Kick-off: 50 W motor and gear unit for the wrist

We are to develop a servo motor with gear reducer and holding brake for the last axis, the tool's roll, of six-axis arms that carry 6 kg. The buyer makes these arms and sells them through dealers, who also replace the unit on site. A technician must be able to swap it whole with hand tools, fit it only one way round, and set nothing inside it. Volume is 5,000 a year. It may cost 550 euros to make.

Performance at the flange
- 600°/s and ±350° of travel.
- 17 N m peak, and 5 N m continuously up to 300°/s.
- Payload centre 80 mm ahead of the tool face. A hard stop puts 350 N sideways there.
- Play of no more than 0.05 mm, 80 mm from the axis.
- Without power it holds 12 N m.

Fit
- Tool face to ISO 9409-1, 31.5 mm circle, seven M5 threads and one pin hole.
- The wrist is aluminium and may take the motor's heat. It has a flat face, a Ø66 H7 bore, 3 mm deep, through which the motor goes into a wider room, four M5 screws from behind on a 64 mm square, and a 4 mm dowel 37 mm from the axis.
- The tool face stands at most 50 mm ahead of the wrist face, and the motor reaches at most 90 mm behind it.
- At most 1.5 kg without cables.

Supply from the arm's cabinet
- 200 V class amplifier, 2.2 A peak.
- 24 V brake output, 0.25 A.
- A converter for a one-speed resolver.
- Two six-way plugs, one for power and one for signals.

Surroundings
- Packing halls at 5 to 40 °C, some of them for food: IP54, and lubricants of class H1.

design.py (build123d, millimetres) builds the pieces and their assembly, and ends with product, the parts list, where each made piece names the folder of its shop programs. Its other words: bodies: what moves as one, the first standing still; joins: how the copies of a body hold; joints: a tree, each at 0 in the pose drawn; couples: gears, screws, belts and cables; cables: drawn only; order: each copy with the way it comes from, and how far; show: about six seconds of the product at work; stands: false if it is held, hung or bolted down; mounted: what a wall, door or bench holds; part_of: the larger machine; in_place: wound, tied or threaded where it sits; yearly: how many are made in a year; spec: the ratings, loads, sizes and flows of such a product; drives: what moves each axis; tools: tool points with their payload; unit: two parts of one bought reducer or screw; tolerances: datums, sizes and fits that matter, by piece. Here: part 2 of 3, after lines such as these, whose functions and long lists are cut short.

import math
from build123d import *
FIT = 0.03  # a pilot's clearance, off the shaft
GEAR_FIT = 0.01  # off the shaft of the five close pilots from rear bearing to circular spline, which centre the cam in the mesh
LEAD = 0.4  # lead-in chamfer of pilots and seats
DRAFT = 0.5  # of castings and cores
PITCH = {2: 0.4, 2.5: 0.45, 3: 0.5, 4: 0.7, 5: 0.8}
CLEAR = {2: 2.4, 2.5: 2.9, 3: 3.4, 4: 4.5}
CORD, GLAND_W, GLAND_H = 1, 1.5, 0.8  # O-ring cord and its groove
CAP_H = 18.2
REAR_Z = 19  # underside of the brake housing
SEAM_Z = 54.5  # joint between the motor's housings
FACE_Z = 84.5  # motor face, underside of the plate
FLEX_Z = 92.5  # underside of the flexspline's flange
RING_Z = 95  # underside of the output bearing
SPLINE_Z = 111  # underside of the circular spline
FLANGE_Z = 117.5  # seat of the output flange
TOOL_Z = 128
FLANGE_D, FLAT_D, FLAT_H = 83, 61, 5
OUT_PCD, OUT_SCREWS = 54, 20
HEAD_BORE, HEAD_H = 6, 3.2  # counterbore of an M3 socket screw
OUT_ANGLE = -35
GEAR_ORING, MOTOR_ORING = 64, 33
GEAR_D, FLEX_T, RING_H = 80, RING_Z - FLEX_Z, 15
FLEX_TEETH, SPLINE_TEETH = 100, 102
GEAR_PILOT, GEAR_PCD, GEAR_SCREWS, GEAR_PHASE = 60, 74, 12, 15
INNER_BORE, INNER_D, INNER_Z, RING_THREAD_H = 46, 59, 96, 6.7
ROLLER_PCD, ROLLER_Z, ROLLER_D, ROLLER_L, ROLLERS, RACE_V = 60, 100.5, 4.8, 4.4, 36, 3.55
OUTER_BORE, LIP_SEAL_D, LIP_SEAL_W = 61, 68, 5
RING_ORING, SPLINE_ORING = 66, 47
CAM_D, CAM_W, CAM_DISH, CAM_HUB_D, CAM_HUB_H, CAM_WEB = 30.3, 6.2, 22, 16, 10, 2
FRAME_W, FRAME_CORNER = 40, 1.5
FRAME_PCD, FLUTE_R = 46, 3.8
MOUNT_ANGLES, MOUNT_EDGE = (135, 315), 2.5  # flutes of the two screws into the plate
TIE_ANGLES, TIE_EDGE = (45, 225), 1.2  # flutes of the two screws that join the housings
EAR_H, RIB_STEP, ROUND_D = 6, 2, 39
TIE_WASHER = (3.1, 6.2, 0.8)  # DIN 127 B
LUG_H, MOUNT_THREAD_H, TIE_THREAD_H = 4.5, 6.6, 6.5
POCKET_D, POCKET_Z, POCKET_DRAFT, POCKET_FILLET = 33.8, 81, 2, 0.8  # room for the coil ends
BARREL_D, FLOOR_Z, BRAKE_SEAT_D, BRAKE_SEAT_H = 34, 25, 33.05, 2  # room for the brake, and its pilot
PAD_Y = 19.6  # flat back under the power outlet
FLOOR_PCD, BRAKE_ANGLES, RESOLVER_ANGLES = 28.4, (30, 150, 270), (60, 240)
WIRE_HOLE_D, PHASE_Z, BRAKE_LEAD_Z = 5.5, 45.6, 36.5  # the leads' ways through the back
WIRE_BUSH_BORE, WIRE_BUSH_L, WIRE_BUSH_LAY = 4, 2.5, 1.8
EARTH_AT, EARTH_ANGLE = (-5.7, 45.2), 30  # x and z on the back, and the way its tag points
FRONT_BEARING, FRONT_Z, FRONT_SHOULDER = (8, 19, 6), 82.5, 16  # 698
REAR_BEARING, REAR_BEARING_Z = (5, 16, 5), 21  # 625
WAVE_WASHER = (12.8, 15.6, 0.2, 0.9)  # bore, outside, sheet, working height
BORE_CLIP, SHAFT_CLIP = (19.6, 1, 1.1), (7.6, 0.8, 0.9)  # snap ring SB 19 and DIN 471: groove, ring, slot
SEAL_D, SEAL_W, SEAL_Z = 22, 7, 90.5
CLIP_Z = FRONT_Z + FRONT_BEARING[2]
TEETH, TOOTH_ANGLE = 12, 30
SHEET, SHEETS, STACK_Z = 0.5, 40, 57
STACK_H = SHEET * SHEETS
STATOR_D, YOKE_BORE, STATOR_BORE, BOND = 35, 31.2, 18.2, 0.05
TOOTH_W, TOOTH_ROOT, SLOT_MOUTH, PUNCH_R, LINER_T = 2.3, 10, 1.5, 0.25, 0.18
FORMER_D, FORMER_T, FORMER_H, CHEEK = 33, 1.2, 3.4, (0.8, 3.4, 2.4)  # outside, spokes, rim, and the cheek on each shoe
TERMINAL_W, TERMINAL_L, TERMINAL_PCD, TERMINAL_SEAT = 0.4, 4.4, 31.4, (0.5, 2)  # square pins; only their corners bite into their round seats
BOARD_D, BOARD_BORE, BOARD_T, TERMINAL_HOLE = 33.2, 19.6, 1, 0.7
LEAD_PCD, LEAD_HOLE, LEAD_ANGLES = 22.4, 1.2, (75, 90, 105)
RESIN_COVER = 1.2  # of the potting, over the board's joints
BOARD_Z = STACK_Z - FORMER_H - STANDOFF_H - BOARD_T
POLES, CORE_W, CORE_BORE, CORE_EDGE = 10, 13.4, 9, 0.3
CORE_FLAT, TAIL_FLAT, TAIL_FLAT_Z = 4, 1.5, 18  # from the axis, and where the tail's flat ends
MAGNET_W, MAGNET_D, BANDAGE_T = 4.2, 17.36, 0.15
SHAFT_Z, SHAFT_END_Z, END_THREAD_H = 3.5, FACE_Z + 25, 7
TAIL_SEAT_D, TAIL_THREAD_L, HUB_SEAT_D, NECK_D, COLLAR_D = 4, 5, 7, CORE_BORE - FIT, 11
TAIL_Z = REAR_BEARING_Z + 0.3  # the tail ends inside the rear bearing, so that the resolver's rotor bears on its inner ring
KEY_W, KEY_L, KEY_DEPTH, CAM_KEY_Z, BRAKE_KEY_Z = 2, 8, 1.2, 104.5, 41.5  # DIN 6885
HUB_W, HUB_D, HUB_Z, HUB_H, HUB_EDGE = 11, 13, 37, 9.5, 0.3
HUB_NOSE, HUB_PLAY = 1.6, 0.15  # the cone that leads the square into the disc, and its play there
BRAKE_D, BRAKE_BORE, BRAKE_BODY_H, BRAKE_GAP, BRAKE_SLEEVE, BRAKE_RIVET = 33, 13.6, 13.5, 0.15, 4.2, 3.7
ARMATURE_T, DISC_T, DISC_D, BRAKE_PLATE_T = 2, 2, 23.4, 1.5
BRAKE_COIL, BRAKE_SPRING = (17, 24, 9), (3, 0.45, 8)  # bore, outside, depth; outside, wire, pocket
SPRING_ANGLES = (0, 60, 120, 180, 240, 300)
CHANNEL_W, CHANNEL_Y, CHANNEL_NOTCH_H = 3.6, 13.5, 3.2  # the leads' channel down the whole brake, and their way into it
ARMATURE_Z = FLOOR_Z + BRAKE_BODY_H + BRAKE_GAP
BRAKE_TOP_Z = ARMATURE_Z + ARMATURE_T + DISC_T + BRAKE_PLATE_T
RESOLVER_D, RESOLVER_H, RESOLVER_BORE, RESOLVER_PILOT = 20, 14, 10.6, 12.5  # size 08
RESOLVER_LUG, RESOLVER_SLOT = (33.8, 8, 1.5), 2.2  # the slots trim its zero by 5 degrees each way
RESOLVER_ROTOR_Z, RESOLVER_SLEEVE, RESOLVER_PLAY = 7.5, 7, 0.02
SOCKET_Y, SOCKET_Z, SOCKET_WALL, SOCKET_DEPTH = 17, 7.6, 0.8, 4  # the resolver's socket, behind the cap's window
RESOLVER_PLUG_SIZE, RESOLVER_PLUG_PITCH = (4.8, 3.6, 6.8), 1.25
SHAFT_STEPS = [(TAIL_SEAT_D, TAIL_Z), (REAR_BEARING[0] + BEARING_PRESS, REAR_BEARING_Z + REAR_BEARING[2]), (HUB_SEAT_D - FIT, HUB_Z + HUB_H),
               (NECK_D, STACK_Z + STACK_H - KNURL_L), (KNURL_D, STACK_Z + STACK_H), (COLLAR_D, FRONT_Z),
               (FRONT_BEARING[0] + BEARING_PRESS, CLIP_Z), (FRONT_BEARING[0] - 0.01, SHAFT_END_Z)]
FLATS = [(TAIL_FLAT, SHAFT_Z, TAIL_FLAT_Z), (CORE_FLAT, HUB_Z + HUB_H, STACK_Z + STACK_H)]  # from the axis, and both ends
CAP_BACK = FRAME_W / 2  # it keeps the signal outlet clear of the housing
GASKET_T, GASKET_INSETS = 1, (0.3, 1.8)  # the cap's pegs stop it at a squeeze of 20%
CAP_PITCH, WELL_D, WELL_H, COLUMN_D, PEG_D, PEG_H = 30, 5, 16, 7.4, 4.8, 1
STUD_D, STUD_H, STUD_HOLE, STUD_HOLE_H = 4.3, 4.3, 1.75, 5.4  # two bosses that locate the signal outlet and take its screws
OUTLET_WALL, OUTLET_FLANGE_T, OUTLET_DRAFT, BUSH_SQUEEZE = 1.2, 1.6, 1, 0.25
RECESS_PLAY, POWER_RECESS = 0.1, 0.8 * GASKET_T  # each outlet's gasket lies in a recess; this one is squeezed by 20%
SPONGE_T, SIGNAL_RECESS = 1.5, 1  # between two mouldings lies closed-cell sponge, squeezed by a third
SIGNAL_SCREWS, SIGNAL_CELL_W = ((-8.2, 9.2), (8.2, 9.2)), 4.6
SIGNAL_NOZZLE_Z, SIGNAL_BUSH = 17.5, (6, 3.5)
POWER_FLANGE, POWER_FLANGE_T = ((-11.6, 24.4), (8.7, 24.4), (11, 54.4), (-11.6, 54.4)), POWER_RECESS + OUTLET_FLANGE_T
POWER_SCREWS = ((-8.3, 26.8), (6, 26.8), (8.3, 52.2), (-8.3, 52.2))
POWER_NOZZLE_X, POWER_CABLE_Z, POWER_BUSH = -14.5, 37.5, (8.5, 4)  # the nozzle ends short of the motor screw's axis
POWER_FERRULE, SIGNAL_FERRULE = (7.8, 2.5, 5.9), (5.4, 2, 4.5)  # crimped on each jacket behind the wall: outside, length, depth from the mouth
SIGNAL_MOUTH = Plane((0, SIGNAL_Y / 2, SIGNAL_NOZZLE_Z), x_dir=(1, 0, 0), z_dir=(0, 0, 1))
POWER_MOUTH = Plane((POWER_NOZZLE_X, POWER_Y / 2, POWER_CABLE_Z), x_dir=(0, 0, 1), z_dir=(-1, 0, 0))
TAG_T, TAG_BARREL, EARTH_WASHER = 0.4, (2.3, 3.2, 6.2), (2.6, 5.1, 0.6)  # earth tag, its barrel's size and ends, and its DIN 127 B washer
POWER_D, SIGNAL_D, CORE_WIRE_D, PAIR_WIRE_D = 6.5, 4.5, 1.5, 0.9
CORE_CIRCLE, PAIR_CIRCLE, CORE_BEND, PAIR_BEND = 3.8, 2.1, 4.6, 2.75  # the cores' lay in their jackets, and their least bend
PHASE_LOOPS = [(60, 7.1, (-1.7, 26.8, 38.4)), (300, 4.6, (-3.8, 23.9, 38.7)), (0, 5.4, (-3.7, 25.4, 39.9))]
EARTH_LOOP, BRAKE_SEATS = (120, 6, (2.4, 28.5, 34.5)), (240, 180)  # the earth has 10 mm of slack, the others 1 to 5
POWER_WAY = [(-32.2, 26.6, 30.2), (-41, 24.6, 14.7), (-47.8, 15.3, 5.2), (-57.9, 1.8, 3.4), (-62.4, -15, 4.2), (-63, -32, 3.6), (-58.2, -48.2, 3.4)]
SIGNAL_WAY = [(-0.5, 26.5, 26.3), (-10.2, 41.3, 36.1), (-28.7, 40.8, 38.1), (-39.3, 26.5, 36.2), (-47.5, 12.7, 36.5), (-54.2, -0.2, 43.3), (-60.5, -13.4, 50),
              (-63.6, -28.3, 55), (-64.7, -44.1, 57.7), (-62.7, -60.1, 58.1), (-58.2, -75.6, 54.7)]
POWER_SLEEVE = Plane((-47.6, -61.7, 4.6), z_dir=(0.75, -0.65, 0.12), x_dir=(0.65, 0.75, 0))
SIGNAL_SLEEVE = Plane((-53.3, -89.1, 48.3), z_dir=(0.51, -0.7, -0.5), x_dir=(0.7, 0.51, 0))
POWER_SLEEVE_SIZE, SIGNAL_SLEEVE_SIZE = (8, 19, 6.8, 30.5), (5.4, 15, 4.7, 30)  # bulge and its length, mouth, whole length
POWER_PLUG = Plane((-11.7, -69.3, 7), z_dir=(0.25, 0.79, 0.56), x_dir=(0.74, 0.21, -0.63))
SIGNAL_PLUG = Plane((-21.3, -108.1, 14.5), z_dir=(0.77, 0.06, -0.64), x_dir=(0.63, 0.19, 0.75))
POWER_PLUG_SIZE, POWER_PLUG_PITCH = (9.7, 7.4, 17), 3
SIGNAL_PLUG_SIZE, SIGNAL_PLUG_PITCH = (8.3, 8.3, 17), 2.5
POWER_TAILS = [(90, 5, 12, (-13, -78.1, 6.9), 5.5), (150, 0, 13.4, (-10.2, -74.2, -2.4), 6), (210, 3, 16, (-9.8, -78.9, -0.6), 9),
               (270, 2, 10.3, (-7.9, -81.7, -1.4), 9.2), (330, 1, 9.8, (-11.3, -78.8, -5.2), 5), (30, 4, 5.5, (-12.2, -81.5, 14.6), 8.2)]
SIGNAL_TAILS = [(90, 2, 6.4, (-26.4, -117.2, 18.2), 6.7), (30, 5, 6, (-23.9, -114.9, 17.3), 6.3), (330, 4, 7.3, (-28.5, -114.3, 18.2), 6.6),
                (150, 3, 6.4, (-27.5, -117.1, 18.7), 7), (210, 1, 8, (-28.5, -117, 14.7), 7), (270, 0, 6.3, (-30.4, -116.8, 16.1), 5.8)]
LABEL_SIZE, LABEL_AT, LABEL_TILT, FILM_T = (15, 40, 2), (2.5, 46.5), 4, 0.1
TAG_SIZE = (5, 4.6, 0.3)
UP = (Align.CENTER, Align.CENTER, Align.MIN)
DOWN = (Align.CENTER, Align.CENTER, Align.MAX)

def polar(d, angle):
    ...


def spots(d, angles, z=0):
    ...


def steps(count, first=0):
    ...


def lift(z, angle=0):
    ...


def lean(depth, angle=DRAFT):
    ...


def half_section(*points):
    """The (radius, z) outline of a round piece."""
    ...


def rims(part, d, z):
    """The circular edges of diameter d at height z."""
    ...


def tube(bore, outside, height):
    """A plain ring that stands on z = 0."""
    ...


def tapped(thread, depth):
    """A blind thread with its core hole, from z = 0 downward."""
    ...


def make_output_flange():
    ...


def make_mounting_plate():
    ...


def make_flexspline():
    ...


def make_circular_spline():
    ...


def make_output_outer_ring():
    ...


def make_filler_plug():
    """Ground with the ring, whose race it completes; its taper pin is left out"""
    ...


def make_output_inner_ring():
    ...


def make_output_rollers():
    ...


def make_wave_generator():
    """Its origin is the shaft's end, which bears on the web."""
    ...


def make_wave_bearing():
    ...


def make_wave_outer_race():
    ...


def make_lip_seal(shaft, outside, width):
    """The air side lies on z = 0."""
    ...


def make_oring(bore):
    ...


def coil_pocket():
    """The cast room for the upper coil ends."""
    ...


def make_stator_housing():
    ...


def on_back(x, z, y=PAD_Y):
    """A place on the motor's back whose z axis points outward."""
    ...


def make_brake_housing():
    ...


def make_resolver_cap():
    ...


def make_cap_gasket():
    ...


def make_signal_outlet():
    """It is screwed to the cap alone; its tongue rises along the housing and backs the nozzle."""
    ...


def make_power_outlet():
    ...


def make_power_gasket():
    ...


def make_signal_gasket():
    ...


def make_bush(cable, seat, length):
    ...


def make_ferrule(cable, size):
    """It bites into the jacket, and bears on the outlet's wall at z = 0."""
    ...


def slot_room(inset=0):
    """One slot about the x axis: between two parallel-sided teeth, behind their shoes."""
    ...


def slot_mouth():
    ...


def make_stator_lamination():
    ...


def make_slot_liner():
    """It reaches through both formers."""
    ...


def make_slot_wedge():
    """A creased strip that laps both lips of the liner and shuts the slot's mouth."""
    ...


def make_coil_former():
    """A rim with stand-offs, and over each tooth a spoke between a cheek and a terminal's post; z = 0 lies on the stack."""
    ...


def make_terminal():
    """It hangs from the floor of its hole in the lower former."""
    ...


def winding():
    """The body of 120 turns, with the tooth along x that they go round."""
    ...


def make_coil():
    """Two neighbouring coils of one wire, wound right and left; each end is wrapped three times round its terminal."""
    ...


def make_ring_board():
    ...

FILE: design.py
def make_potting():
    """Resin, poured in the housing round a mandrel: it fills the slots and embeds coil ends, terminals, board and the leads' roots; z = 0 is the stack's underside."""
    board, bottom = BOARD_Z - STACK_Z, BOARD_Z - RESIN_COVER - STACK_Z
    former, coil, turns = make_coil_former(), make_coil(), winding()
    with BuildPart() as resin:
        add(Pos(0, 0, SEAM_Z - STACK_Z) * coil_pocket())
        split(bisect_by=Plane.XY.offset(STACK_H))
        Cylinder(POCKET_D / 2, -bottom, align=DOWN)
        with BuildSketch():
            with PolarLocations(0, TEETH, TOOTH_ANGLE + 180 / TEETH):
                add([slot_room(LINER_T), slot_mouth()])
        extrude(amount=STACK_H)
        Hole(STATOR_BORE / 2)
        add([lift(STACK_H, TOOTH_ANGLE) * former, lift(0, TOOTH_ANGLE) * Rot(180, 0, 0) * former, lift(board) * tube(BOARD_BORE, BOARD_D, BOARD_T)], mode=Mode.SUBTRACT)
        with Locations(*[lift(-FORMER_T, angle + 180 / TEETH) for angle in steps(TEETH, TOOTH_ANGLE)]):
            add([make_slot_liner(), make_slot_wedge()], mode=Mode.SUBTRACT)
        add([lift(STACK_H / 2, angle) * turns for angle in steps(TEETH, TOOTH_ANGLE)], mode=Mode.SUBTRACT)
        add([lift(STACK_H / 2, angle) * coil for angle in steps(TEETH // 2, TOOTH_ANGLE)], mode=Mode.SUBTRACT)
        with Locations((0, 0, TERMINAL_SEAT[1] - FORMER_H)), PolarLocations(TERMINAL_PCD / 2, TEETH):
            Box(TERMINAL_W, TERMINAL_W, TERMINAL_L, align=DOWN, mode=Mode.SUBTRACT)
            Cylinder(TERMINAL_SEAT[0] / 2, TERMINAL_SEAT[1], align=DOWN, mode=Mode.SUBTRACT)
        with Locations(*spots(LEAD_PCD, LEAD_ANGLES, board)):
            Cylinder(CORE_WIRE_D / 2, RESIN_COVER, align=DOWN, mode=Mode.SUBTRACT)
    return resin.part


def make_motor_shaft():
    length = SHAFT_END_Z - SHAFT_Z
    with BuildPart() as shaft:
        for (d, top), low in zip(SHAFT_STEPS, [SHAFT_Z] + [z for _, z in SHAFT_STEPS]):
            with Locations((0, 0, low - SHAFT_Z)):
                Cylinder(d / 2, top - low, align=UP)
        chamfer(rims(shaft, TAIL_SEAT_D, 0) + rims(shaft, SHAFT_STEPS[-1][0], length), LEAD)
        chamfer(rims(shaft, SHAFT_STEPS[1][0], TAIL_Z - SHAFT_Z), 0.2)
        add(Pos(0, 0, CLIP_Z - SHAFT_Z) * tube(SHAFT_CLIP[0], COLLAR_D, SHAFT_CLIP[2]), mode=Mode.SUBTRACT)
        for d, z in ((FRONT_BEARING[0], CAM_KEY_Z), (HUB_SEAT_D, BRAKE_KEY_Z)):
            with BuildSketch(Plane.YZ.offset(d / 2 - KEY_DEPTH)):
                with Locations((0, z - SHAFT_Z)):
                    SlotOverall(KEY_L, KEY_W, rotation=90)
            extrude(amount=KEY_W, mode=Mode.SUBTRACT)
        for flat, low, high in FLATS:
            with Locations((flat, 0, low - SHAFT_Z)):
                Box(1, COLLAR_D, high - low, align=(Align.MIN, Align.CENTER, Align.MIN), mode=Mode.SUBTRACT)
        with Locations((0, 0, length)):
            add(tapped(3, END_THREAD_H), mode=Mode.SUBTRACT)
    return shaft.part


def flatted(d, flat):
    """A round with one flat, toward +x."""
    with BuildSketch() as section:
        Circle(d / 2)
        with Locations((flat, 0)):
            Rectangle(d, d, align=(Align.MIN, Align.CENTER), mode=Mode.SUBTRACT)
    return section.sketch


def core_outline():
    with BuildSketch() as outline:
        RegularPolygon(CORE_W / 2, POLES, major_radius=False, rotation=180 / POLES)
    return outline.sketch


def make_rotor_core():
    with BuildPart() as core:
        extrude(core_outline(), STACK_H)
        extrude(flatted(CORE_BORE, CORE_FLAT + FIT), STACK_H, mode=Mode.SUBTRACT)
        with Locations((0, 0, STACK_H)):
            Cone(CORE_FLAT - CORE_EDGE, CORE_BORE / 2 + CORE_EDGE, CORE_BORE / 2 - CORE_FLAT + 2 * CORE_EDGE, align=DOWN, mode=Mode.SUBTRACT)
    return core.part


def make_magnet():
    with BuildPart() as magnet:
        with BuildSketch():
            Circle(MAGNET_D / 2)
            with Locations((CORE_W / 2 + FIT, 0)):
                Rectangle(MAGNET_D, MAGNET_W, align=(Align.MIN, Align.CENTER), mode=Mode.INTERSECT)
        extrude(amount=STACK_H)
    return magnet.part


def make_bandage():
    return tube(MAGNET_D, MAGNET_D + 2 * BANDAGE_T, STACK_H)


def hub_outline(play=0):
    with BuildSketch() as outline:
        Rectangle(HUB_W + play, HUB_W + play, rotation=45)
        Circle((HUB_D + play) / 2, mode=Mode.INTERSECT)
    return outline.sketch


def hub_bore(stock=0):
    with BuildSketch() as bore:
        Circle(HUB_SEAT_D / 2 - stock)
        RectangleRounded(HUB_SEAT_D / 2 + 1, KEY_W + 2 * FIT, 0.15, align=(Align.MIN, Align.CENTER))
    return bore.sketch


def make_brake_hub():
    with BuildPart() as hub:
        extrude(hub_outline(), HUB_H)
        revolve(half_section((HUB_D / 2 - HUB_NOSE, 0), (HUB_D / 2 + HUB_NOSE, 0), (HUB_D / 2 + HUB_NOSE, 2 * HUB_NOSE)), axis=Axis.Z, mode=Mode.SUBTRACT)
        extrude(hub_bore(), HUB_H, mode=Mode.SUBTRACT)
        with Locations((0, 0, HUB_H)):
            Cone(HUB_SEAT_D / 2 - HUB_EDGE, HUB_SEAT_D / 2 + HUB_EDGE, 2 * HUB_EDGE, align=DOWN, mode=Mode.SUBTRACT)
    return hub.part


# ---------------------------------------------------------------- brake and resolver


def lead_channel():
    """Through magnet, armature and plate: the leads lie in it while the brake goes down the barrel."""
    with BuildSketch() as channel:
        with Locations((0, CHANNEL_Y)):
            RectangleRounded(CHANNEL_W, BRAKE_D / 2, 0.5, align=(Align.CENTER, Align.MIN))
    return channel.sketch


def make_brake_magnet():
    """Its three sleeves are riveted in the plate, so the brake is handled as one."""
    sleeve = BRAKE_GAP + ARMATURE_T + DISC_T
    with BuildPart() as body:
        add(tube(BRAKE_BORE, BRAKE_D, BRAKE_BODY_H))
        chamfer(rims(body, BRAKE_D, 0), LEAD)
        Hole(REAR_BEARING[1] / 2 + 0.25, 1.5)  # clears the rear bearing
        add(Pos(0, 0, BRAKE_BODY_H - BRAKE_COIL[2]) * tube(*BRAKE_COIL), mode=Mode.SUBTRACT)
        with Locations(*spots(FLOOR_PCD, SPRING_ANGLES, BRAKE_BODY_H)):
            Hole(BRAKE_SPRING[0] / 2 + 0.1, BRAKE_SPRING[2])
        with Locations(*spots(FLOOR_PCD, BRAKE_ANGLES, BRAKE_BODY_H)):
            Cylinder(BRAKE_SLEEVE / 2, sleeve, align=UP)
            Cylinder(BRAKE_RIVET / 2, sleeve + BRAKE_PLATE_T, align=UP)
            Hole(CLEAR[2.5] / 2)
        extrude(lead_channel(), BRAKE_BODY_H, mode=Mode.SUBTRACT)
        with Locations((0, CHANNEL_Y, BRAKE_BODY_H)):
            Box(CHANNEL_W, 5, CHANNEL_NOTCH_H, align=DOWN, mode=Mode.SUBTRACT)
    return body.part


def make_brake_coil():
    return tube(BRAKE_COIL[0], BRAKE_COIL[1], BRAKE_COIL[2] - 0.5)


def make_brake_spring():
    return tube(BRAKE_SPRING[0] - 2 * BRAKE_SPRING[1], BRAKE_SPRING[0], BRAKE_SPRING[2] + BRAKE_GAP)


def make_brake_armature():
    with BuildPart() as armature:
        add(tube(BRAKE_BORE, BRAKE_D - 0.4, ARMATURE_T))
        with BuildSketch():
            for angle in BRAKE_ANGLES:
                with Locations(polar(FLOOR_PCD + 2, angle)):
                    SlotCenterToCenter(2, BRAKE_SLEEVE + 0.1, rotation=angle)  # it slides on the sleeves
            add(lead_channel())
        extrude(amount=ARMATURE_T, mode=Mode.SUBTRACT)
    return armature.part


def make_brake_disc():
    with BuildPart() as disc:
        Cylinder(DISC_D / 2, DISC_T, align=UP)
        extrude(hub_outline(HUB_PLAY), DISC_T, mode=Mode.SUBTRACT)
        chamfer(disc.faces().sort_by(Axis.Z)[-1].inner_wires()[0].edges(), LEAD)
    return disc.part


def make_brake_plate():
    with BuildPart() as plate:
        add(tube(BRAKE_BORE, BRAKE_D, BRAKE_PLATE_T))
        with Locations(*spots(FLOOR_PCD, BRAKE_ANGLES)):
            Hole(BRAKE_RIVET / 2)
        extrude(lead_channel(), BRAKE_PLATE_T, mode=Mode.SUBTRACT)
    return plate.part


def plug_section(play=0):
    """The resolver's plug is keyed by two cut corners."""
    width, height, _ = RESOLVER_PLUG_SIZE
    with BuildSketch() as section:
        Rectangle(width + play, height + play)
        chamfer(section.vertices().group_by(Axis.Y)[0], 0.6)
    return section.sketch


def make_resolver_stator():
    """It hangs from its mounting face at z = 0."""
    lug_l, lug_w, lug_t = RESOLVER_LUG
    mouth = on_back(0, SOCKET_Z - REAR_Z, SOCKET_Y)
    with BuildPart() as stator:
        with BuildSketch():
            RectangleRounded(lug_l, lug_w, 2, rotation=RESOLVER_ANGLES[0])
            for angle in RESOLVER_ANGLES:
                with Locations(polar(FLOOR_PCD, angle)):
                    SlotCenterToCenter(RESOLVER_SLOT, CLEAR[2.5], rotation=angle + 90, mode=Mode.SUBTRACT)
        extrude(amount=-lug_t)
        Cylinder(RESOLVER_D / 2, RESOLVER_H, align=DOWN)
        Cylinder((RESOLVER_PILOT - FIT) / 2, 1, align=UP)
        Hole(RESOLVER_BORE / 2)
        chamfer(rims(stator, RESOLVER_D, -RESOLVER_H) + rims(stator, RESOLVER_PILOT - FIT, 1), 0.3)
        with Locations(mouth):
            Box(*[side + 2 * SOCKET_WALL for side in RESOLVER_PLUG_SIZE[:2]], SOCKET_Y - RESOLVER_D / 2 + 1, align=DOWN)
        with BuildSketch(mouth):
            add(plug_section(0.1))
        extrude(amount=-SOCKET_DEPTH, mode=Mode.SUBTRACT)
        chamfer(stator.faces().sort_by(Axis.Y)[-1].inner_wires()[0].edges(), 0.3)
    return stator.part


def make_resolver_rotor():
    """The flat in its bore lies at its zero."""
    with BuildPart() as rotor:
        add(tube(TAIL_SEAT_D + RESOLVER_PLAY, RESOLVER_SLEEVE, REAR_BEARING_Z - RESOLVER_ROTOR_Z))
        with BuildSketch():
            Circle(RESOLVER_SLEEVE / 2)
            add(flatted(TAIL_SEAT_D + RESOLVER_PLAY, TAIL_FLAT + RESOLVER_PLAY), mode=Mode.SUBTRACT)
        extrude(amount=TAIL_FLAT_Z - 0.5 - RESOLVER_ROTOR_Z)
        for low, high in ((1, 4.5), (6, 10.5)):  # rotary transformer and wound core
            add(Pos(0, 0, low) * tube(RESOLVER_SLEEVE, RESOLVER_BORE - 0.5, high - low))
        chamfer(rims(rotor, TAIL_SEAT_D + RESOLVER_PLAY, REAR_BEARING_Z - RESOLVER_ROTOR_Z), 0.3)
    return rotor.part


# ---------------------------------------------------------------- standard parts


def make_screw(thread, length):
    """ISO 4762."""
    head, key = {2: (3.8, 1.5), 2.5: (4.5, 2), 3: (5.5, 2.5), 4: (7, 3)}[thread]
    with BuildPart() as screw:
        Cylinder(head / 2, thread, align=UP)
        Cylinder(thread / 2, length, align=DOWN)
        chamfer(rims(screw, head, thread) + rims(screw, thread, -length), thread / 10)
        with BuildSketch(Plane.XY.offset(thread)):
            RegularPolygon(key / 2, 6, major_radius=False)
        extrude(amount=-0.55 * thread, mode=Mode.SUBTRACT)
    return screw.part


def make_tapping_screw():
    """ISO 7049 ST2.2 x 6.5."""
    with BuildPart() as screw:
        revolve(half_section((0, -6.5), (0.2, -6.5), (1.1, -4.74), (1.1, 0), (2.1, 0), (2.1, 1.06), (1.4, 1.83), (0, 1.83)), axis=Axis.Z)
        with BuildSketch(Plane.XY.offset(0.8)):
            Rectangle(2, 0.5)
            Rectangle(0.5, 2)
        extrude(amount=2, mode=Mode.SUBTRACT)
    return screw.part


def make_nut():
    """ISO 4032 M4."""
    with BuildPart() as nut:
        with BuildSketch():
            RegularPolygon(7 / 2, 6, major_radius=False)
            Circle(TAIL_SEAT_D / 2, mode=Mode.SUBTRACT)
        extrude(amount=3.2)
    return nut.part


def make_bearing_ring(size, outer):
    bore, outside, width = size
    split_d = bore + 0.32 * (outside - bore)  # balls and shields are drawn as part of the outer ring
    with BuildPart() as ring:
        add(tube(split_d + 0.5, outside, width) if outer else tube(bore, split_d, width))
        d = outside if outer else bore
        chamfer(rims(ring, d, 0) + rims(ring, d, width), 0.3)
    return ring.part


def make_snap_ring():
    """It has no lugs, so that those of the shaft's circlip turn inside it."""
    groove, thickness, _ = BORE_CLIP
    with BuildPart() as ring:
        with BuildSketch():
            Circle(groove / 2)
            Circle(groove / 2 - 1.75, mode=Mode.SUBTRACT)
            with Locations((0, -groove / 2)):
                Trapezoid(5, 2, 60, align=(Align.CENTER, Align.MIN), mode=Mode.SUBTRACT)
        extrude(amount=thickness)
    return ring.part


def make_shaft_circlip():
    inner, back, lug, eye, wide, gap = SHAFT_CLIP[0] / 2, 1.5, 3.2, 1.2, 2.4, 1.8
    across = (gap + wide) / 2
    down = math.sqrt((inner + lug - eye) ** 2 - across**2)
    with BuildPart() as ring:
        with BuildSketch() as flat:
            with Locations((0, 0.2 * back)):
                Circle(inner + 0.8 * back)
            with Locations((-across, -0.6 * inner), (across, -0.6 * inner)):
                Rectangle(wide, inner + lug, align=(Align.CENTER, Align.MAX))
            Circle(inner + lug, mode=Mode.INTERSECT)
            Circle(inner, mode=Mode.SUBTRACT)
            Rectangle(gap, inner + 2 * lug, align=(Align.CENTER, Align.MAX), mode=Mode.SUBTRACT)
            fillet(flat.vertices(), 0.15 * back)
            with Locations((-across, -down), (across, -down)):
                Circle(eye / 2, mode=Mode.SUBTRACT)
        extrude(amount=SHAFT_CLIP[1])
    return ring.part


def make_wave_washer():
    bore, outside, sheet, high = WAVE_WASHER
    wave = (high - sheet) / 2
    edges = [Edge.make_spline([(*polar(d, a), wave + wave * math.cos(math.radians(3 * a))) for a in steps(36)], periodic=True) for d in (bore, outside)]
    with BuildPart() as washer:
        extrude(Face.make_surface_from_curves(*edges), amount=sheet, dir=(0, 0, 1))
    return washer.part


def make_spring_washer(bore, outside, thickness):
    with BuildPart() as washer:
        add(tube(bore, outside, thickness))
        with Locations(Location((outside / 2, 0, thickness / 2), (30, 0, 0))):
            Box(outside - bore + 1, 0.25, 4 * thickness, mode=Mode.SUBTRACT)
    return washer.part


def make_key():
    with BuildPart() as key:
        with BuildSketch():
            SlotOverall(KEY_L, KEY_W)
        extrude(amount=KEY_W)
        chamfer(key.edges().filter_by(Axis.Z, reverse=True), 0.2)
    return key.part


def make_earth_tag():
    """A crimped ring terminal."""
    barrel, start, end = TAG_BARREL
    with BuildPart() as tag:
        with BuildSketch():
            Circle(2.5)
            Rectangle(end, 1.8, align=(Align.MIN, Align.CENTER))
            Circle(1.35, mode=Mode.SUBTRACT)
        extrude(amount=TAG_T)
        with Locations(Location((start, 0, barrel / 2 + 0.05), (0, 90, 0))):
            Cylinder(barrel / 2, end - start, align=UP)
            Cylinder(CORE_WIRE_D / 2, end - start, align=UP, mode=Mode.SUBTRACT)
    return tag.part


def make_sleeve(cable, size):
    """Shrunk over the end of the jacket and its folded screen, and on over the wires."""
    bulge, bulge_l, mouth, length = (size[0] / 2, size[1], size[2] / 2, size[3])
    with BuildPart() as sleeve:
        revolve(half_section((cable / 2, 0), (cable / 2 + 0.25, 0), (bulge, 2), (bulge, bulge_l), (mouth, bulge_l + 2), (mouth, length),
                             (mouth - 0.35, length), (mouth - 0.35, bulge_l), (cable / 2, bulge_l)), axis=Axis.Z)
    return sleeve.part


def cavities(pitch):
    return [(column * pitch, row * pitch / 2) for row in (1, -1) for column in (-1, 0, 1)]


def make_power_plug():
    """The wires enter at z = 0."""
    width, height, length = POWER_PLUG_SIZE
    with BuildPart() as plug:
        Box(width, height, 0.6 * length, align=UP)
        chamfer(plug.edges().filter_by(Axis.Z), 0.4)
        with Locations(*cavities(POWER_PLUG_PITCH)):
            Box(2.6, 2.6, length, align=UP)
            Box(2, 2, 3, align=UP, mode=Mode.SUBTRACT)
            with Locations((0, 0, length)):
                Box(1.2, 1.2, length / 3, align=DOWN, mode=Mode.SUBTRACT)  # sockets
        with BuildSketch(Plane.XZ):  # latch
            latch = [(0, 6), (1, 6), (1.4, 2), (2.4, 2), (2.8, 8), (2, 14), (0.3, 14), (0.3, 12.6), (1.1, 12.6), (1.1, 8), (0, 8)]
            Polygon(*[(-width / 2 - out, z) for out, z in latch], align=None)
        extrude(amount=1.7, both=True)
    return plug.part


def make_signal_plug():
    """The wires enter at z = 0."""
    width, height, length = SIGNAL_PLUG_SIZE
    with BuildPart() as plug:
        Box(width, height, length, align=UP)
        with Locations((0.25, 0, 0)):
            Box(width + 0.5, height, length / 2, align=UP)
        with Locations(*[(side * (width - 1) / 2, height / 2, 0) for side in (-1, 1)]):
            Box(1, 1.4, length / 2, align=UP)  # keying rails
        with Locations((0, 0, length)):
            Box(width - 1.6, height - 1.6, length / 2, align=DOWN, mode=Mode.SUBTRACT)
        with Locations(*cavities(SIGNAL_PLUG_PITCH)):
            Box(1.7, 1.7, 3, align=UP, mode=Mode.SUBTRACT)
            with Locations((0, 0, length / 2)):
                Box(0.6, 0.6, 5, align=UP)  # contacts
    return plug.part


def make_resolver_plug():
    """The wires enter at z = 0."""
    with BuildPart() as plug:
        extrude(plug_section(), -RESOLVER_PLUG_SIZE[2])
        with Locations(*cavities(RESOLVER_PLUG_PITCH)):
            Box(1, 1, 2, align=DOWN, mode=Mode.SUBTRACT)
    return plug.part


def make_label(size):
    with BuildPart() as label:
        with BuildSketch():
            RectangleRounded(*size)
        extrude(amount=FILM_T)
    return label.part


# ---------------------------------------------------------------- assembly


def upright(d, angles, z):
    return [Location(p) for p in spots(d, angles, z)]


def inverted(d, angles, z):
    return [Location(p, (180, 0, 0)) for p in spots(d, angles, z)]


def key_seat(d, z):
    return Location(Plane((d / 2 - KEY_DEPTH, 0, z), x_dir=(0, 0, 1), z_dir=(1, 0, 0)))


POWER_PLACE, SIGNAL_PLACE = Pos(0, PAD_Y, 0), Pos(0, CAP_BACK, 0)
POWER_EXIT, SIGNAL_EXIT = Plane(POWER_PLACE * POWER_MOUTH.location), Plane(SIGNAL_PLACE * SIGNAL_MOUTH.location)
EARTH_PLACE = on_back(*EARTH_AT) * Rot(0, 0, EARTH_ANGLE)
RESOLVER_PLUG = Plane(on_back(0, SOCKET_Z, SOCKET_Y - SOCKET_DEPTH + RESOLVER_PLUG_SIZE[2]))

if __name__ == "__main__":
    label_place = Pos(LABEL_AT[0], -FRAME_W / 2 + lean(SEAM_Z - LABEL_AT[1]), LABEL_AT[1]) * Rot(90 + DRAFT, 0, 0) * Rot(0, 0, LABEL_TILT)
    tag_place = SIGNAL_PLUG.location * Pos(0, SIGNAL_PLUG_SIZE[1] / 2, 5.5) * Rot(-90, 0, 0)
    flange_screw, gear_screw, motor_screw, outlet_screw = make_screw(3, 14), make_screw(3, 12), make_screw(4, 10), make_screw(2, 6)
    brake_screw, resolver_screw, cap_screw = make_screw(2.5, 25), make_screw(2.5, 6), make_screw(2.5, 8)
    lamination, former, liner, coil, magnet = make_stator_lamination(), make_coil_former(), make_slot_liner(), make_coil(), make_magnet()
    key, spline_oring, brake_spring, spring_washer = make_key(), make_oring(SPLINE_ORING), make_brake_spring(), make_spring_washer(*TIE_WASHER)
    wire_bush, wedge, terminal, signal_screw = make_bush(WIRE_BUSH_BORE, WIRE_HOLE_D, WIRE_BUSH_L), make_slot_wedge(), make_terminal(), make_tapping_screw()
    tie_z, sunk = SEAM_Z - EAR_H, GLAND_H / 2

    assembly = Compound(children=[
        lift(FACE_Z) * make_mounting_plate(),  # Mounting plate-1
        lift(FLANGE_Z, OUT_ANGLE) * make_output_flange(),  # Output flange-1
        *[p * flange_screw for p in upright(OUT_PCD, steps(OUT_SCREWS, OUT_ANGLE), FLANGE_Z + FLAT_H - HEAD_H)],  # Flange screw
        lift(SPLINE_Z, OUT_ANGLE) * make_circular_spline(),  # Circular spline-1
        *[lift(z) * spline_oring for z in (SPLINE_Z + sunk, FLANGE_Z - sunk)],  # Spline O-ring
        lift(FLEX_Z) * make_flexspline(),  # Flexspline-1
        lift(SHAFT_END_Z) * make_wave_generator(),  # Wave generator-1
        lift(SPLINE_Z) * make_wave_bearing(),  # Wave bearing-1
        lift(SPLINE_Z) * make_wave_outer_race(),  # Wave bearing outer race-1
        lift(SHAFT_END_Z + CAM_WEB) * make_screw(3, 8),  # Cam screw-1
        lift(RING_Z) * make_output_outer_ring(),  # Output bearing outer ring-1
        lift(RING_Z) * make_filler_plug(),  # Output bearing plug-1
        lift(INNER_Z, OUT_ANGLE) * make_output_inner_ring(),  # Output bearing inner ring-1
        lift(ROLLER_Z) * make_output_rollers(),  # Output bearing rollers-1
        lift(RING_Z + RING_H) * Rot(180, 0, 0) * make_lip_seal(INNER_D, LIP_SEAL_D, LIP_SEAL_W),  # Output seal-1
        lift(RING_Z + sunk) * make_oring(RING_ORING),  # Bearing O-ring-1
        lift(FLEX_Z - sunk) * make_oring(GEAR_ORING),  # Plate O-ring-1
        lift(FACE_Z + sunk) * make_oring(MOTOR_ORING),  # Motor O-ring-1

        *[p * gear_screw for p in inverted(GEAR_PCD, steps(GEAR_SCREWS, GEAR_PHASE), FACE_Z + HEAD_H)],  # Gear screw
        *[p * motor_screw for p in inverted(FRAME_PCD, MOUNT_ANGLES, FACE_Z - LUG_H)],  # Motor screw
        lift(SEAM_Z) * make_stator_housing(),  # Stator housing-1
        *[lift(STACK_Z + k * SHEET, TOOTH_ANGLE) * lamination for k in range(SHEETS)],  # Stator lamination
        lift(STACK_Z + STACK_H, TOOTH_ANGLE) * former,  # Coil former-1
        lift(STACK_Z, TOOTH_ANGLE) * Rot(180, 0, 0) * former,  # Coil former-2
        *[lift(STACK_Z - FORMER_T, a + 180 / TEETH) * liner for a in steps(TEETH, TOOTH_ANGLE)],  # Slot liner
        *[lift(STACK_Z - FORMER_T, a + 180 / TEETH) * wedge for a in steps(TEETH, TOOTH_ANGLE)],  # Slot wedge
        *[lift(STACK_Z - FORMER_H + TERMINAL_SEAT[1], a) * Pos(TERMINAL_PCD / 2, 0) * terminal for a in steps(TEETH, TOOTH_ANGLE)],  # Coil terminal
        *[lift(STACK_Z + STACK_H / 2, a) * coil for a in steps(TEETH // 2, TOOTH_ANGLE)],  # Stator coil
        lift(BOARD_Z) * make_ring_board(),  # Ring board-1
        lift(STACK_Z) * make_potting(),  # Stator potting-1
        lift(SHAFT_Z) * make_motor_shaft(),  # Motor shaft-1
        lift(STACK_Z) * make_rotor_core(),  # Rotor core-1
        *[lift(STACK_Z, a) * magnet for a in steps(POLES)],  # Rotor magnet
        lift(STACK_Z) * make_bandage(),  # Rotor bandage-1
        key_seat(FRONT_BEARING[0], CAM_KEY_Z) * key,  # Key-1
        key_seat(HUB_SEAT_D, BRAKE_KEY_Z) * key,  # Key-2
        lift(FRONT_Z) * make_bearing_ring(FRONT_BEARING, True),  # Front bearing outer ring-1
        lift(FRONT_Z) * make_bearing_ring(FRONT_BEARING, False),  # Front bearing inner ring-1
        lift(CLIP_Z) * make_snap_ring(),  # Snap ring-1
        lift(CLIP_Z, 180) * make_shaft_circlip(),  # Shaft circlip-1
        lift(SEAL_Z) * make_lip_seal(FRONT_BEARING[0], SEAL_D, SEAL_W),  # Shaft seal-1
        lift(REAR_Z) * make_brake_housing(),  # Brake housing-1
        *[p * spring_washer for p in inverted(FRAME_PCD, TIE_ANGLES, tie_z)],  # Spring washer
        *[p * gear_screw for p in inverted(FRAME_PCD, TIE_ANGLES, tie_z - TIE_WASHER[2])],  # Tie screw
        lift(REAR_BEARING_Z - WAVE_WASHER[3]) * make_wave_washer(),  # Wave washer-1
        lift(REAR_BEARING_Z) * make_bearing_ring(REAR_BEARING, True),  # Rear bearing outer ring-1
        lift(REAR_BEARING_Z) * make_bearing_ring(REAR_BEARING, False),  # Rear bearing inner ring-1
        lift(FLOOR_Z) * make_brake_magnet(),  # Brake magnet-1
        lift(FLOOR_Z + BRAKE_BODY_H - BRAKE_COIL[2]) * make_brake_coil(),  # Brake coil-1
        *[p * brake_spring for p in upright(FLOOR_PCD, SPRING_ANGLES, FLOOR_Z + BRAKE_BODY_H - BRAKE_SPRING[2])],  # Brake spring
        lift(ARMATURE_Z) * make_brake_armature(),  # Brake armature-1
        lift(ARMATURE_Z + ARMATURE_T) * make_brake_disc(),  # Brake disc-1
        lift(BRAKE_TOP_Z - BRAKE_PLATE_T) * make_brake_plate(),  # Brake plate-1
        *[p * brake_screw for p in upright(FLOOR_PCD, BRAKE_ANGLES, BRAKE_TOP_Z)],  # Brake screw
        lift(HUB_Z) * make_brake_hub(),  # Brake hub-1
        lift(REAR_Z) * make_resolver_stator(),  # Resolver stator-1
        lift(RESOLVER_ROTOR_Z) * make_resolver_rotor(),  # Resolver rotor-1
        lift(RESOLVER_ROTOR_Z) * Rot(180, 0, 0) * make_nut(),  # Resolver nut-1
        *[p * resolver_screw for p in inverted(FLOOR_PCD, RESOLVER_ANGLES, REAR_Z - RESOLVER_LUG[2])],  # Resolver screw
        lift((CAP_H + REAR_Z - GASKET_T) / 2) * make_cap_gasket(),  # Cap gasket-1
        lift(0) * make_resolver_cap(),  # Resolver cap-1
        *[p * cap_screw for p in inverted(CAP_PITCH, (0, 180), WELL_H)],  # Cap screw
        *[on_back(0, z) * wire_bush for z in (PHASE_Z, BRAKE_LEAD_Z)],  # Lead bush
        EARTH_PLACE * make_earth_tag(),  # Earth tag-1
        on_back(*EARTH_AT, PAD_Y + TAG_T) * make_spring_washer(*EARTH_WASHER),  # Earth washer-1
        on_back(*EARTH_AT, PAD_Y + TAG_T + EARTH_WASHER[2]) * make_screw(2.5, 4),  # Earth screw-1
        on_back(0, 0, PAD_Y + (POWER_RECESS - GASKET_T) / 2) * make_power_gasket(),  # Power gasket-1
        POWER_PLACE * make_power_outlet(),  # Power outlet-1
        *[on_back(x, z, PAD_Y + POWER_FLANGE_T) * outlet_screw for x, z in POWER_SCREWS],  # Outlet screw
        RESOLVER_PLUG.location * make_resolver_plug(),  # Resolver plug-1
        on_back(0, 0, CAP_BACK - (SIGNAL_RECESS + SPONGE_T) / 2) * make_signal_gasket(),  # Signal gasket-1
        SIGNAL_PLACE * make_signal_outlet(),  # Signal outlet-1
        *[on_back(x, z, CAP_BACK + STUD_H + OUTLET_FLANGE_T) * signal_screw for x, z in SIGNAL_SCREWS],  # Signal screw
        POWER_EXIT.location * make_bush(POWER_D, *POWER_BUSH),  # Power bush-1
        SIGNAL_EXIT.location * make_bush(SIGNAL_D, *SIGNAL_BUSH),  # Signal bush-1
        POWER_EXIT.offset(-POWER_FERRULE[2]).location * make_ferrule(POWER_D, POWER_FERRULE),  # Power ferrule-1
        SIGNAL_EXIT.offset(-SIGNAL_FERRULE[2]).location * make_ferrule(SIGNAL_D, SIGNAL_FERRULE),  # Signal ferrule-1
        POWER_SLEEVE.location * make_sleeve(POWER_D, POWER_SLEEVE_SIZE),  # Power sleeve-1
        SIGNAL_SLEEVE.location * make_sleeve(SIGNAL_D, SIGNAL_SLEEVE_SIZE),  # Signal sleeve-1
        POWER_PLUG.location * make_power_plug(),  # Power plug-1
        SIGNAL_PLUG.location * make_signal_plug(),  # Signal plug-1
        tag_place * make_label(TAG_SIZE),  # Plug tag-1
        label_place * make_label(LABEL_SIZE),  # Label-1
    ])


# ---------------------------------------------------------------- wiring


def cable(d, finish, path):
    """A cable that follows the path, on the housing."""
    count = math.ceil(path.length / (1.5 * d))
    return {"d": d, "finish": finish, "through": [["housing", [round(v, 3) for v in path @ (k / count)], [round(v, 4) for v in path % (k / count)]] for k in range(count + 1)]}


def jacket(mouth, ferrule, way, sleeve, size):
    """From the inner end of its ferrule to the end of the sleeve's bulge."""
    free = Spline(mouth.origin, *way, sleeve.origin, tangents=(mouth.z_dir, sleeve.z_dir), tangent_scalars=(1, 1))
    return Wire([Line(core_end(mouth, ferrule, 0, 0), mouth.origin), free, Line(sleeve.origin, sleeve.from_local_coords((0, 0, size[1])))])


def core_end(mouth, ferrule, d, angle):
    """Where a core enters the jacket, inside the outlet."""
    _, length, depth = ferrule
    return mouth.from_local_coords((*polar(d, angle), -depth - length))


def tail(sleeve, size, circle, plug, pitch, seat, cavity, out, belly, into):
    """A core from the jacket's end, through the sleeve's mouth, into its cavity of the plug."""
    start, mouth = (sleeve.from_local_coords((*polar(circle, seat), z)) for z in (size[1], size[3] - 1))
    back, contact = (plug.from_local_coords((*cavities(pitch)[cavity], z)) for z in (0, 3))
    return Wire([Line(start, mouth), Bezier(mouth, mouth + sleeve.z_dir * out, belly, back - plug.z_dir * into, back), Line(back, contact)])


def power_cores():
    """Three phases from the ring board, the brake's pair and the earth, each as far as the jacket."""

    def end(seat):
        return core_end(POWER_EXIT, POWER_FERRULE, CORE_CIRCLE, seat)

    ways = []
    for angle, lay, (seat, run, corner) in zip(LEAD_ANGLES, (30, 270, 150), PHASE_LOOPS):
        pad, (x, rise) = polar(LEAD_PCD, angle), polar(WIRE_BUSH_LAY, lay)
        level = PHASE_Z + rise
        inside = [(x, BARREL_D / 2 - LEAD, level)] if angle != 90 else []
        ways.append([(*pad, BOARD_Z), (*pad, level), *inside, (x, PAD_Y + run, level), corner, end(seat)])
    for side, seat in zip((-1, 1), BRAKE_SEATS):
        x = side * (CORE_WIRE_D + 0.1) / 2
        ways.append([(x, BRAKE_COIL[1] / 2, BRAKE_LEAD_Z), (x, end(seat).Y, BRAKE_LEAD_Z), end(seat)])
    (barrel, root, mouth), (seat, run, corner) = TAG_BARREL, EARTH_LOOP
    ways.append([*[Plane(EARTH_PLACE).from_local_coords((x, 0, barrel / 2 + 0.05)) for x in (root, mouth + run)], corner, end(seat)])
    return [FilletPolyline(*way, radius=CORE_BEND) for way in ways]


def signal_cores():
    """The resolver's three pairs, from its plug as far as the jacket."""
    ways = []
    for (x, y), seat in zip(cavities(RESOLVER_PLUG_PITCH), (150, 90, 30, 210, 270, 330)):
        start, end = RESOLVER_PLUG.from_local_coords((x, y, -2)), core_end(SIGNAL_EXIT, SIGNAL_FERRULE, PAIR_CIRCLE, seat)
        ways.append(FilletPolyline(start, (x, end.Y, start.Z), end, radius=PAIR_BEND))
    return ways


# Supply rails, all from the host's cabinet through the two plugs:
#   U, V, W (red, white, black): the A6 servo amplifier, 200 V class, 0.65 A rated and 2.2 A peak -> power plug -> ring board -> terminals -> coils
#   brake (yellow, blue): the cabinet's 24 V brake output, 0.25 A -> power plug -> brake coil; without current the brake holds
#   earth: power plug -> its own crimped tag, spring washer and screw on the bare brake housing; the green and yellow core is drawn green
#   resolver (three screened pairs): the arm's converter board, 7 V at 10 kHz, 50 mA -> signal plug -> resolver plug -> resolver stator
#   The host's stop button removes the amplifier's torque and cuts the brake output. Fuses and the winding's overload limit lie in the amplifier.
#   Cores are 0.5 mm2, the plug's contacts bear 5 A. Each core runs unbroken through its jacket, and is drawn only outside it
POWER_COLOURS = ["red", "white", "black", "yellow", "blue", "green"]
SIGNAL_COLOURS = ["#6a4a2c", "#b08a5a", "#8f9550", "#c9503a", "#c98a98", "#3f8fc0"]

cables = [
    cable(POWER_D, "black rubber", jacket(POWER_EXIT, POWER_FERRULE, POWER_WAY, POWER_SLEEVE, POWER_SLEEVE_SIZE)),
    cable(SIGNAL_D, "black rubber", jacket(SIGNAL_EXIT, SIGNAL_FERRULE, SIGNAL_WAY, SIGNAL_SLEEVE, SIGNAL_SLEEVE_SIZE)),
    *[cable(CORE_WIRE_D, f"{colour} plastic", way) for colour, way in zip(POWER_COLOURS, power_cores())],
    *[cable(PAIR_WIRE_D, f"{colour} plastic", way) for colour, way in zip(SIGNAL_COLOURS, signal_cores())],
    *[cable(CORE_WIRE_D, f"{colour} plastic", tail(POWER_SLEEVE, POWER_SLEEVE_SIZE, CORE_CIRCLE, POWER_PLUG, POWER_PLUG_PITCH, *lay))
      for colour, lay in zip(POWER_COLOURS, POWER_TAILS)],
    *[cable(PAIR_WIRE_D, f"{colour} plastic", tail(SIGNAL_SLEEVE, SIGNAL_SLEEVE_SIZE, PAIR_CIRCLE, SIGNAL_PLUG, SIGNAL_PLUG_PITCH, *lay))
      for colour, lay in zip(SIGNAL_COLOURS, SIGNAL_TAILS)],
]


# ---------------------------------------------------------------- product


def copies(name, count):
    return [f"{name}-{k + 1}" for k in range(count)]


def put(names, way=(0, 0, 1), travel=30):
    return {"put": [names] if isinstance(names, str) else names, "from": list(way), "travel": travel}


def threads(d, places, depth):
    return [{"male": False, "d": d, "pitch": PITCH[d], "from": [x, y, z], "to": [x, y, z + depth]} for x, y, z in places]


def bought(name, material, finish, grams, **more):
    return {"bought": name, "material": material, "finish": finish, "grams": grams, **more}


def made(name, material, finish):
    return {name: {"folder": name.lower().replace(" ", "_"), "material": material, "finish": finish}}


def bore_fit(d, z, size):
    return {"at": [0, 0, z], "d": d, "size": size}


def pilot_fit(d, z, band, **more):
    """From the full size d down by band."""
    return {"at": [0, 0, z], "d": d - GEAR_FIT, "size": [round(GEAR_FIT - band, 3), GEAR_FIT], **more}


RATIO = SPLINE_TEETH // (SPLINE_TEETH - FLEX_TEETH)  # the flexspline is held, so the output turns with the motor
MOTOR_TORQUE, MOTOR_PEAK, MOTOR_RPM, EFFICIENCY = 0.2, 0.6, 5100, 0.7
LOAD_CENTRE = 80  # of the rated payload, from the tool face
GREY, BELOW, BEHIND = "#cfd3d1 paint", (0, 0, -1), (0, 1, 0)
GEAR = "strain wave reducer, hat component set 17, 50 to 1, 16 N m, H1 grease"
OUTPUT_BEARING = "crossed roller bearing 46 x 80 x 16 with tapped rings, 16.3 kN, 124 N m, H1 grease"
BRAKE = "spring-applied brake 0.32 N m, 24 V 6 W, 33 x 19"
RESOLVER = "brushless resolver size 08, one speed, 7 V 10 kHz"
BRAKE_PARTS = ["Brake magnet-1", "Brake coil-1", *copies("Brake spring", len(SPRING_ANGLES)), "Brake armature-1", "Brake disc-1", "Brake plate-1"]
STACK, FORMERS = copies("Stator lamination", SHEETS), copies("Coil former", 2)
LINERS, WEDGES, TERMINALS = (copies(name, TEETH) for name in ("Slot liner", "Slot wedge", "Coil terminal"))
COILS, MAGNETS = copies("Stator coil", TEETH // 2), copies("Rotor magnet", POLES)

product = {
    "name": "Wrist-axis motor and gear unit, 50 W",
    "yearly": 5000,
    "part_of": "six-axis robot arm, 6 kg class",
    "stands": False,
    "mounted": ["Mounting plate-1"],
    "pieces": {
        **made("Output flange", "alloy steel 42CrMo4", "blackened steel"),
        **made("Mounting plate", "aluminium 6061-T6", GREY),
        **made("Stator housing", "aluminium A380", "black paint"),
        **made("Brake housing", "aluminium A380", "aluminium"),
        **made("Resolver cap", "PBT-GF30 V0", "black plastic"),
        **made("Cap gasket", "silicone", "#8a4526 rubber"),
        **made("Power outlet", "PBT-GF30 V0", "black plastic"),
        **made("Signal outlet", "PBT-GF30 V0", "black plastic"),
        **made("Power gasket", "rubber NBR", "black rubber"),
        **made("Signal gasket", "foam", "black rubber"),
        **made("Stator lamination", "electrical steel M400-50A", "grey steel"),
        **made("Coil former", "PPS-GF40", "#cdbf9f plastic"),
        **made("Ring board", "FR4", "green"),
        **made("Motor shaft", "steel C45", "ground steel"),
        **made("Rotor core", "sintered steel", "grey steel"),
        **made("Brake hub", "sintered steel", "grey steel"),
        "Flexspline": bought(GEAR, "alloy steel", GREY, 58, inside="bright steel"),
        "Circular spline": bought(GEAR, "ductile iron", "grey steel", 54),
        "Wave generator": bought(GEAR, "bearing steel", "bright steel", 39),
        "Wave bearing": bought(GEAR, "bearing steel", "bright steel", 13),
        "Wave bearing outer race": bought(GEAR, "bearing steel", "bright steel", 8),
        "Output bearing outer ring": bought(OUTPUT_BEARING, "bearing steel", GREY, 194, inside="ground steel",
                                            threads=threads(3, spots(GEAR_PCD, steps(GEAR_SCREWS, GEAR_PHASE)), RING_THREAD_H)),
        "Output bearing plug": bought(OUTPUT_BEARING, "bearing steel", GREY, 2.3, inside="ground steel"),
        "Output bearing inner ring": bought(OUTPUT_BEARING, "bearing steel", "ground steel", 105,
                                            threads=threads(3, spots(OUT_PCD, steps(OUT_SCREWS), SPLINE_Z - INNER_Z), -RING_THREAD_H)),
        "Output bearing rollers": bought(OUTPUT_BEARING, "bearing steel", "ground steel", 23),
        "Output seal": bought("rotary shaft seal 59 x 68 x 5, type A, nbr", "rubber NBR", "black rubber", 6),
        "Shaft seal": bought("rotary shaft seal 8 x 22 x 7, type A, fkm", "rubber FKM", "brown rubber", 5.1),
        "Spline O-ring": {"bought": f"ORING {SPLINE_ORING}x{CORD}"},
        "Bearing O-ring": {"bought": f"ORING {RING_ORING}x{CORD}"},
        "Plate O-ring": {"bought": f"ORING {GEAR_ORING}x{CORD}"},
        "Motor O-ring": {"bought": f"ORING {MOTOR_ORING}x{CORD}"},
        "Stator coil": bought("enamelled copper wire 0.2 mm, class F, 2 x 120 turns", "copper", "copper", 3.7),
        "Coil terminal": bought("square terminal pin 0.4 x 0.4 x 4.4, tinned", "phosphor bronze", "tinned", 0.006),
        "Slot wedge": bought("slot wedge of aramid paper 0.18, class H, creased", "aramid paper", "#e6dcc0 plastic", 0.01),
        "Stator potting": bought("epoxy potting resin, filled, class F, 20 kV/mm, 1 W/m K", "epoxy resin", "#2b2622 plastic", 10.7),
        "Slot liner": bought("slot liner of aramid paper 0.18, class H, folded", "aramid paper", "#e6dcc0 plastic", 0.06),
        "Rotor magnet": bought("NdFeB N48SH loaf magnet 4.2 x 1.95 x 20, R 8.7", "neodymium", "nickel", 1.17),
        "Rotor bandage": bought("glass-fibre banding tape 20 x 0.15, resin-coated", "glass fibre", "#b9a468 plastic", 0.31),
        "Key": bought("parallel key DIN6885 A 2 x 2 x 8, steel C45", "steel C45", "bright steel", 0.24),
        # The motor's ball bearings are ordered with H1 grease
        "Front bearing outer ring": {"bought": "BEARING 698"},
        "Front bearing inner ring": {"bought": "BEARING 698"},
        "Rear bearing outer ring": {"bought": "BEARING 625"},
        "Rear bearing inner ring": {"bought": "BEARING 625"},
        "Snap ring": bought("flat snap ring for bores SB 19, 1.75 x 1, groove 19.6 x 1.1", "spring steel", "blackened spring steel", 0.72, flexible=True),
        "Shaft circlip": bought("shaft circlip DIN 471 8 x 0.8, groove 7.6 x 0.9", "spring steel", "blackened spring steel", 0.235, flexible=True),
        "Wave washer": bought("wave spring washer for bearing 625, 15.6 x 12.8 x 0.2, free height 1.8, 20 N", "spring steel", "bright steel", 0.098, flexible=True),
        "Brake magnet": bought(BRAKE, "mild steel S235", "zinc steel", 53),
        "Brake coil": bought(BRAKE, "copper, potted", "copper", 12),
        "Brake spring": bought(BRAKE, "spring steel", "bright steel", 0.12),
        "Brake armature": bought(BRAKE, "mild steel S235", "nitrided grey steel", 10),
        "Brake disc": bought(BRAKE, "friction lining", "#4a3a2c plastic", 1.5),
        "Brake plate": bought(BRAKE, "mild steel S235", "nitrided grey steel", 8),
        "Resolver stator": bought(RESOLVER, "stainless steel, laminations and copper", "stainless steel", 23),
        "Resolver rotor": bought(RESOLVER, "laminations and copper", "copper", 5),
        "Resolver plug": bought("crimp plug, 6 ways at 1.25 mm, keyed, 50 V 1 A", "PA66", "white plastic", 0.15),
        "Resolver nut": {"bought": "ISO4032 M4"},
        "Flange screw": {"bought": "ISO4762 M3x14", "finish": "grey steel"},
        "Gear screw": {"bought": "ISO4762 M3x12"},
        "Cam screw": {"bought": "ISO4762 M3x8"},
        "Motor screw": {"bought": "ISO4762 M4x10"},
        "Tie screw": {"bought": "ISO4762 M3x12", "finish": "zinc steel"},
        "Spring washer": bought("spring lock washer M3, DIN 127 B, 3.1 x 6.2 x 0.8", "zinc steel", "zinc steel", 0.114),
        "Brake screw": {"bought": "ISO4762 M2.5x25"},
        "Resolver screw": {"bought": "ISO4762 M2.5x6"},
        "Cap screw": {"bought": "ISO4762 M2.5x8"},
        "Outlet screw": {"bought": "ISO4762 M2x6", "finish": "blackened steel"},
        "Signal screw": {"bought": "TAPPING 2.2x6.5", "finish": "blackened steel"},
        "Earth screw": {"bought": "ISO4762 M2.5x4", "finish": "zinc steel"},
        "Earth washer": bought("spring lock washer M2.5, DIN 127 B, 2.6 x 5.1 x 0.6", "zinc steel", "zinc steel", 0.068),
        "Earth tag": bought("crimp ring terminal M2.5 for 0.5 mm2", "copper, tinned", "tinned", 0.127),
        "Power bush": bought("rubber sleeve 6.5 x 9, cut 4 long", "rubber NBR", "black rubber", 0.15),
        "Signal bush": bought("rubber sleeve 4.5 x 6.5, cut 3.5 long", "rubber NBR", "black rubber", 0.08),
        "Power ferrule": bought("crimp ferrule for 6.5 cable, 7.8 x 2.5", "brass", "brass", 0.37),
        "Signal ferrule": bought("crimp ferrule for 4.5 cable, 5.4 x 2", "brass", "brass", 0.15),
        "Lead bush": bought("rubber sleeve 4 x 6, cut 2.5 long", "rubber NBR", "black rubber", 0.05),
        "Power sleeve": bought("heat-shrink sleeve 9.5 x 30", "polyolefin", "black rubber", 0.5),
        "Signal sleeve": bought("heat-shrink sleeve 6.4 x 30", "polyolefin", "black rubber", 0.3),
        "Power plug": bought("crimp plug, 6 ways at 3 mm, keyed and latched, 600 V 5 A", "PA66", "#d5d8d6 plastic", 1.6),
        "Signal plug": bought("crimp plug, 6 ways at 2.5 mm, keyed, 125 V 3 A", "PBT", "black plastic", 1.6),
        "Plug tag": bought("self-adhesive label 5 x 4.6, blank", "polyester film", "white plastic", 0.003),
        "Label": bought("self-adhesive label 15 x 40, blank", "polyester film", "#ec7434 plastic", 0.08),
    },
    # Rollers and balls really run round at about half speed, and the wave bearing's outer race stays with the flexspline
    # The brake is drawn closed; with current its armature drops by 0.15 and frees the disc
    "bodies": {
        "housing": ["Mounting plate-1"],
        "output": ["Output flange-1", *copies("Flange screw", OUT_SCREWS), "Circular spline-1", *copies("Spline O-ring", 2),
                   "Output bearing inner ring-1", "Output bearing rollers-1"],
        "rotor": ["Motor shaft-1", "Rotor core-1", *MAGNETS, "Rotor bandage-1", "Key-1", "Key-2", "Shaft circlip-1", "Front bearing inner ring-1",
                  "Rear bearing inner ring-1", "Wave generator-1", "Wave bearing-1", "Wave bearing outer race-1", "Cam screw-1", "Brake hub-1", "Brake disc-1", "Resolver rotor-1",
                  "Resolver nut-1"],
    },
    # The resolver's nut is tightened to 1 N m; it and every screw in metal without a spring washer also take medium threadlocker
    "joins": [
        *[[a, b, "glue"] for a, b in zip(STACK, STACK[1:])],  # bonding varnish
        *[[sheet, "Stator housing-1", "glue"] for sheet in STACK],
        [FORMERS[0], STACK[-1], "glue"],
        [FORMERS[1], STACK[0], "glue"],
        *[[pin, FORMERS[1], "press"] for pin in TERMINALS],
        *[[coil, former, "linked"] for coil in COILS for former in FORMERS],
        *[[COILS[k // 2], pin, "solder"] for k, pin in enumerate(TERMINALS)],
        *[[pin, "Ring board-1", "solder"] for pin in TERMINALS],
        *[["Stator potting-1", part, "glue"] for part in ("Stator housing-1", "Ring board-1", *FORMERS, *LINERS, *WEDGES, *COILS)],
        ["Rotor core-1", "Motor shaft-1", "press"],  # on the knurl
        *[[magnet, "Rotor core-1", "glue"] for magnet in MAGNETS],
        *[["Rotor bandage-1", magnet, "glue"] for magnet in MAGNETS],
        ["Brake hub-1", "Motor shaft-1", "glue"],
        ["Front bearing inner ring-1", "Motor shaft-1", "press"],
        ["Rear bearing inner ring-1", "Motor shaft-1", "press"],
        ["Shaft seal-1", "Stator housing-1", "press"],
        ["Output seal-1", "Output bearing outer ring-1", "press"],
        # The bushes seal the jackets; a pull goes through the ferrules into the outlets' walls
        ["Power bush-1", "Power outlet-1", "press"],
        ["Signal bush-1", "Signal outlet-1", "press"],
        *[[bush, "Brake housing-1", "press"] for bush in copies("Lead bush", 2)],
        ["Label-1", "Brake housing-1", "glue"],
        ["Label-1", "Stator housing-1", "glue"],
        ["Plug tag-1", "Signal plug-1", "glue"],
    ],
    "joints": [
        {"name": "A6", "type": "hinge", "on": "housing", "moves": "output", "at": [0, 0, ROLLER_Z], "axis": [0, 0, 1], "range": [-350, 350]},
        {"name": "motor", "type": "hinge", "on": "housing", "moves": "rotor", "at": [0, 0, FRONT_Z + FRONT_BEARING[2] / 2], "axis": [0, 0, 1]},
    ],
    "couples": [{"follows": "motor", "drive": "A6", "ratio": RATIO, "between": ["Wave bearing outer race-1", "Circular spline-1"], "unit": True}],
    # The rated torque holds in the wrist, which takes the motor's heat, with warm grease and up to 2550 rpm; the speed is that of short moves
    "drives": [{"joint": "A6", "by": [STACK[0], MAGNETS[0]], "rated": round(MOTOR_TORQUE * RATIO * EFFICIENCY, 1),
                "peak": round(MOTOR_PEAK * RATIO * EFFICIENCY), "speed": MOTOR_RPM * 6 / RATIO, "brake": True}],
    "tools": [{"on": "Output flange-1", "at": [0, 0, TOOL_Z], "payload_kg": 6}],
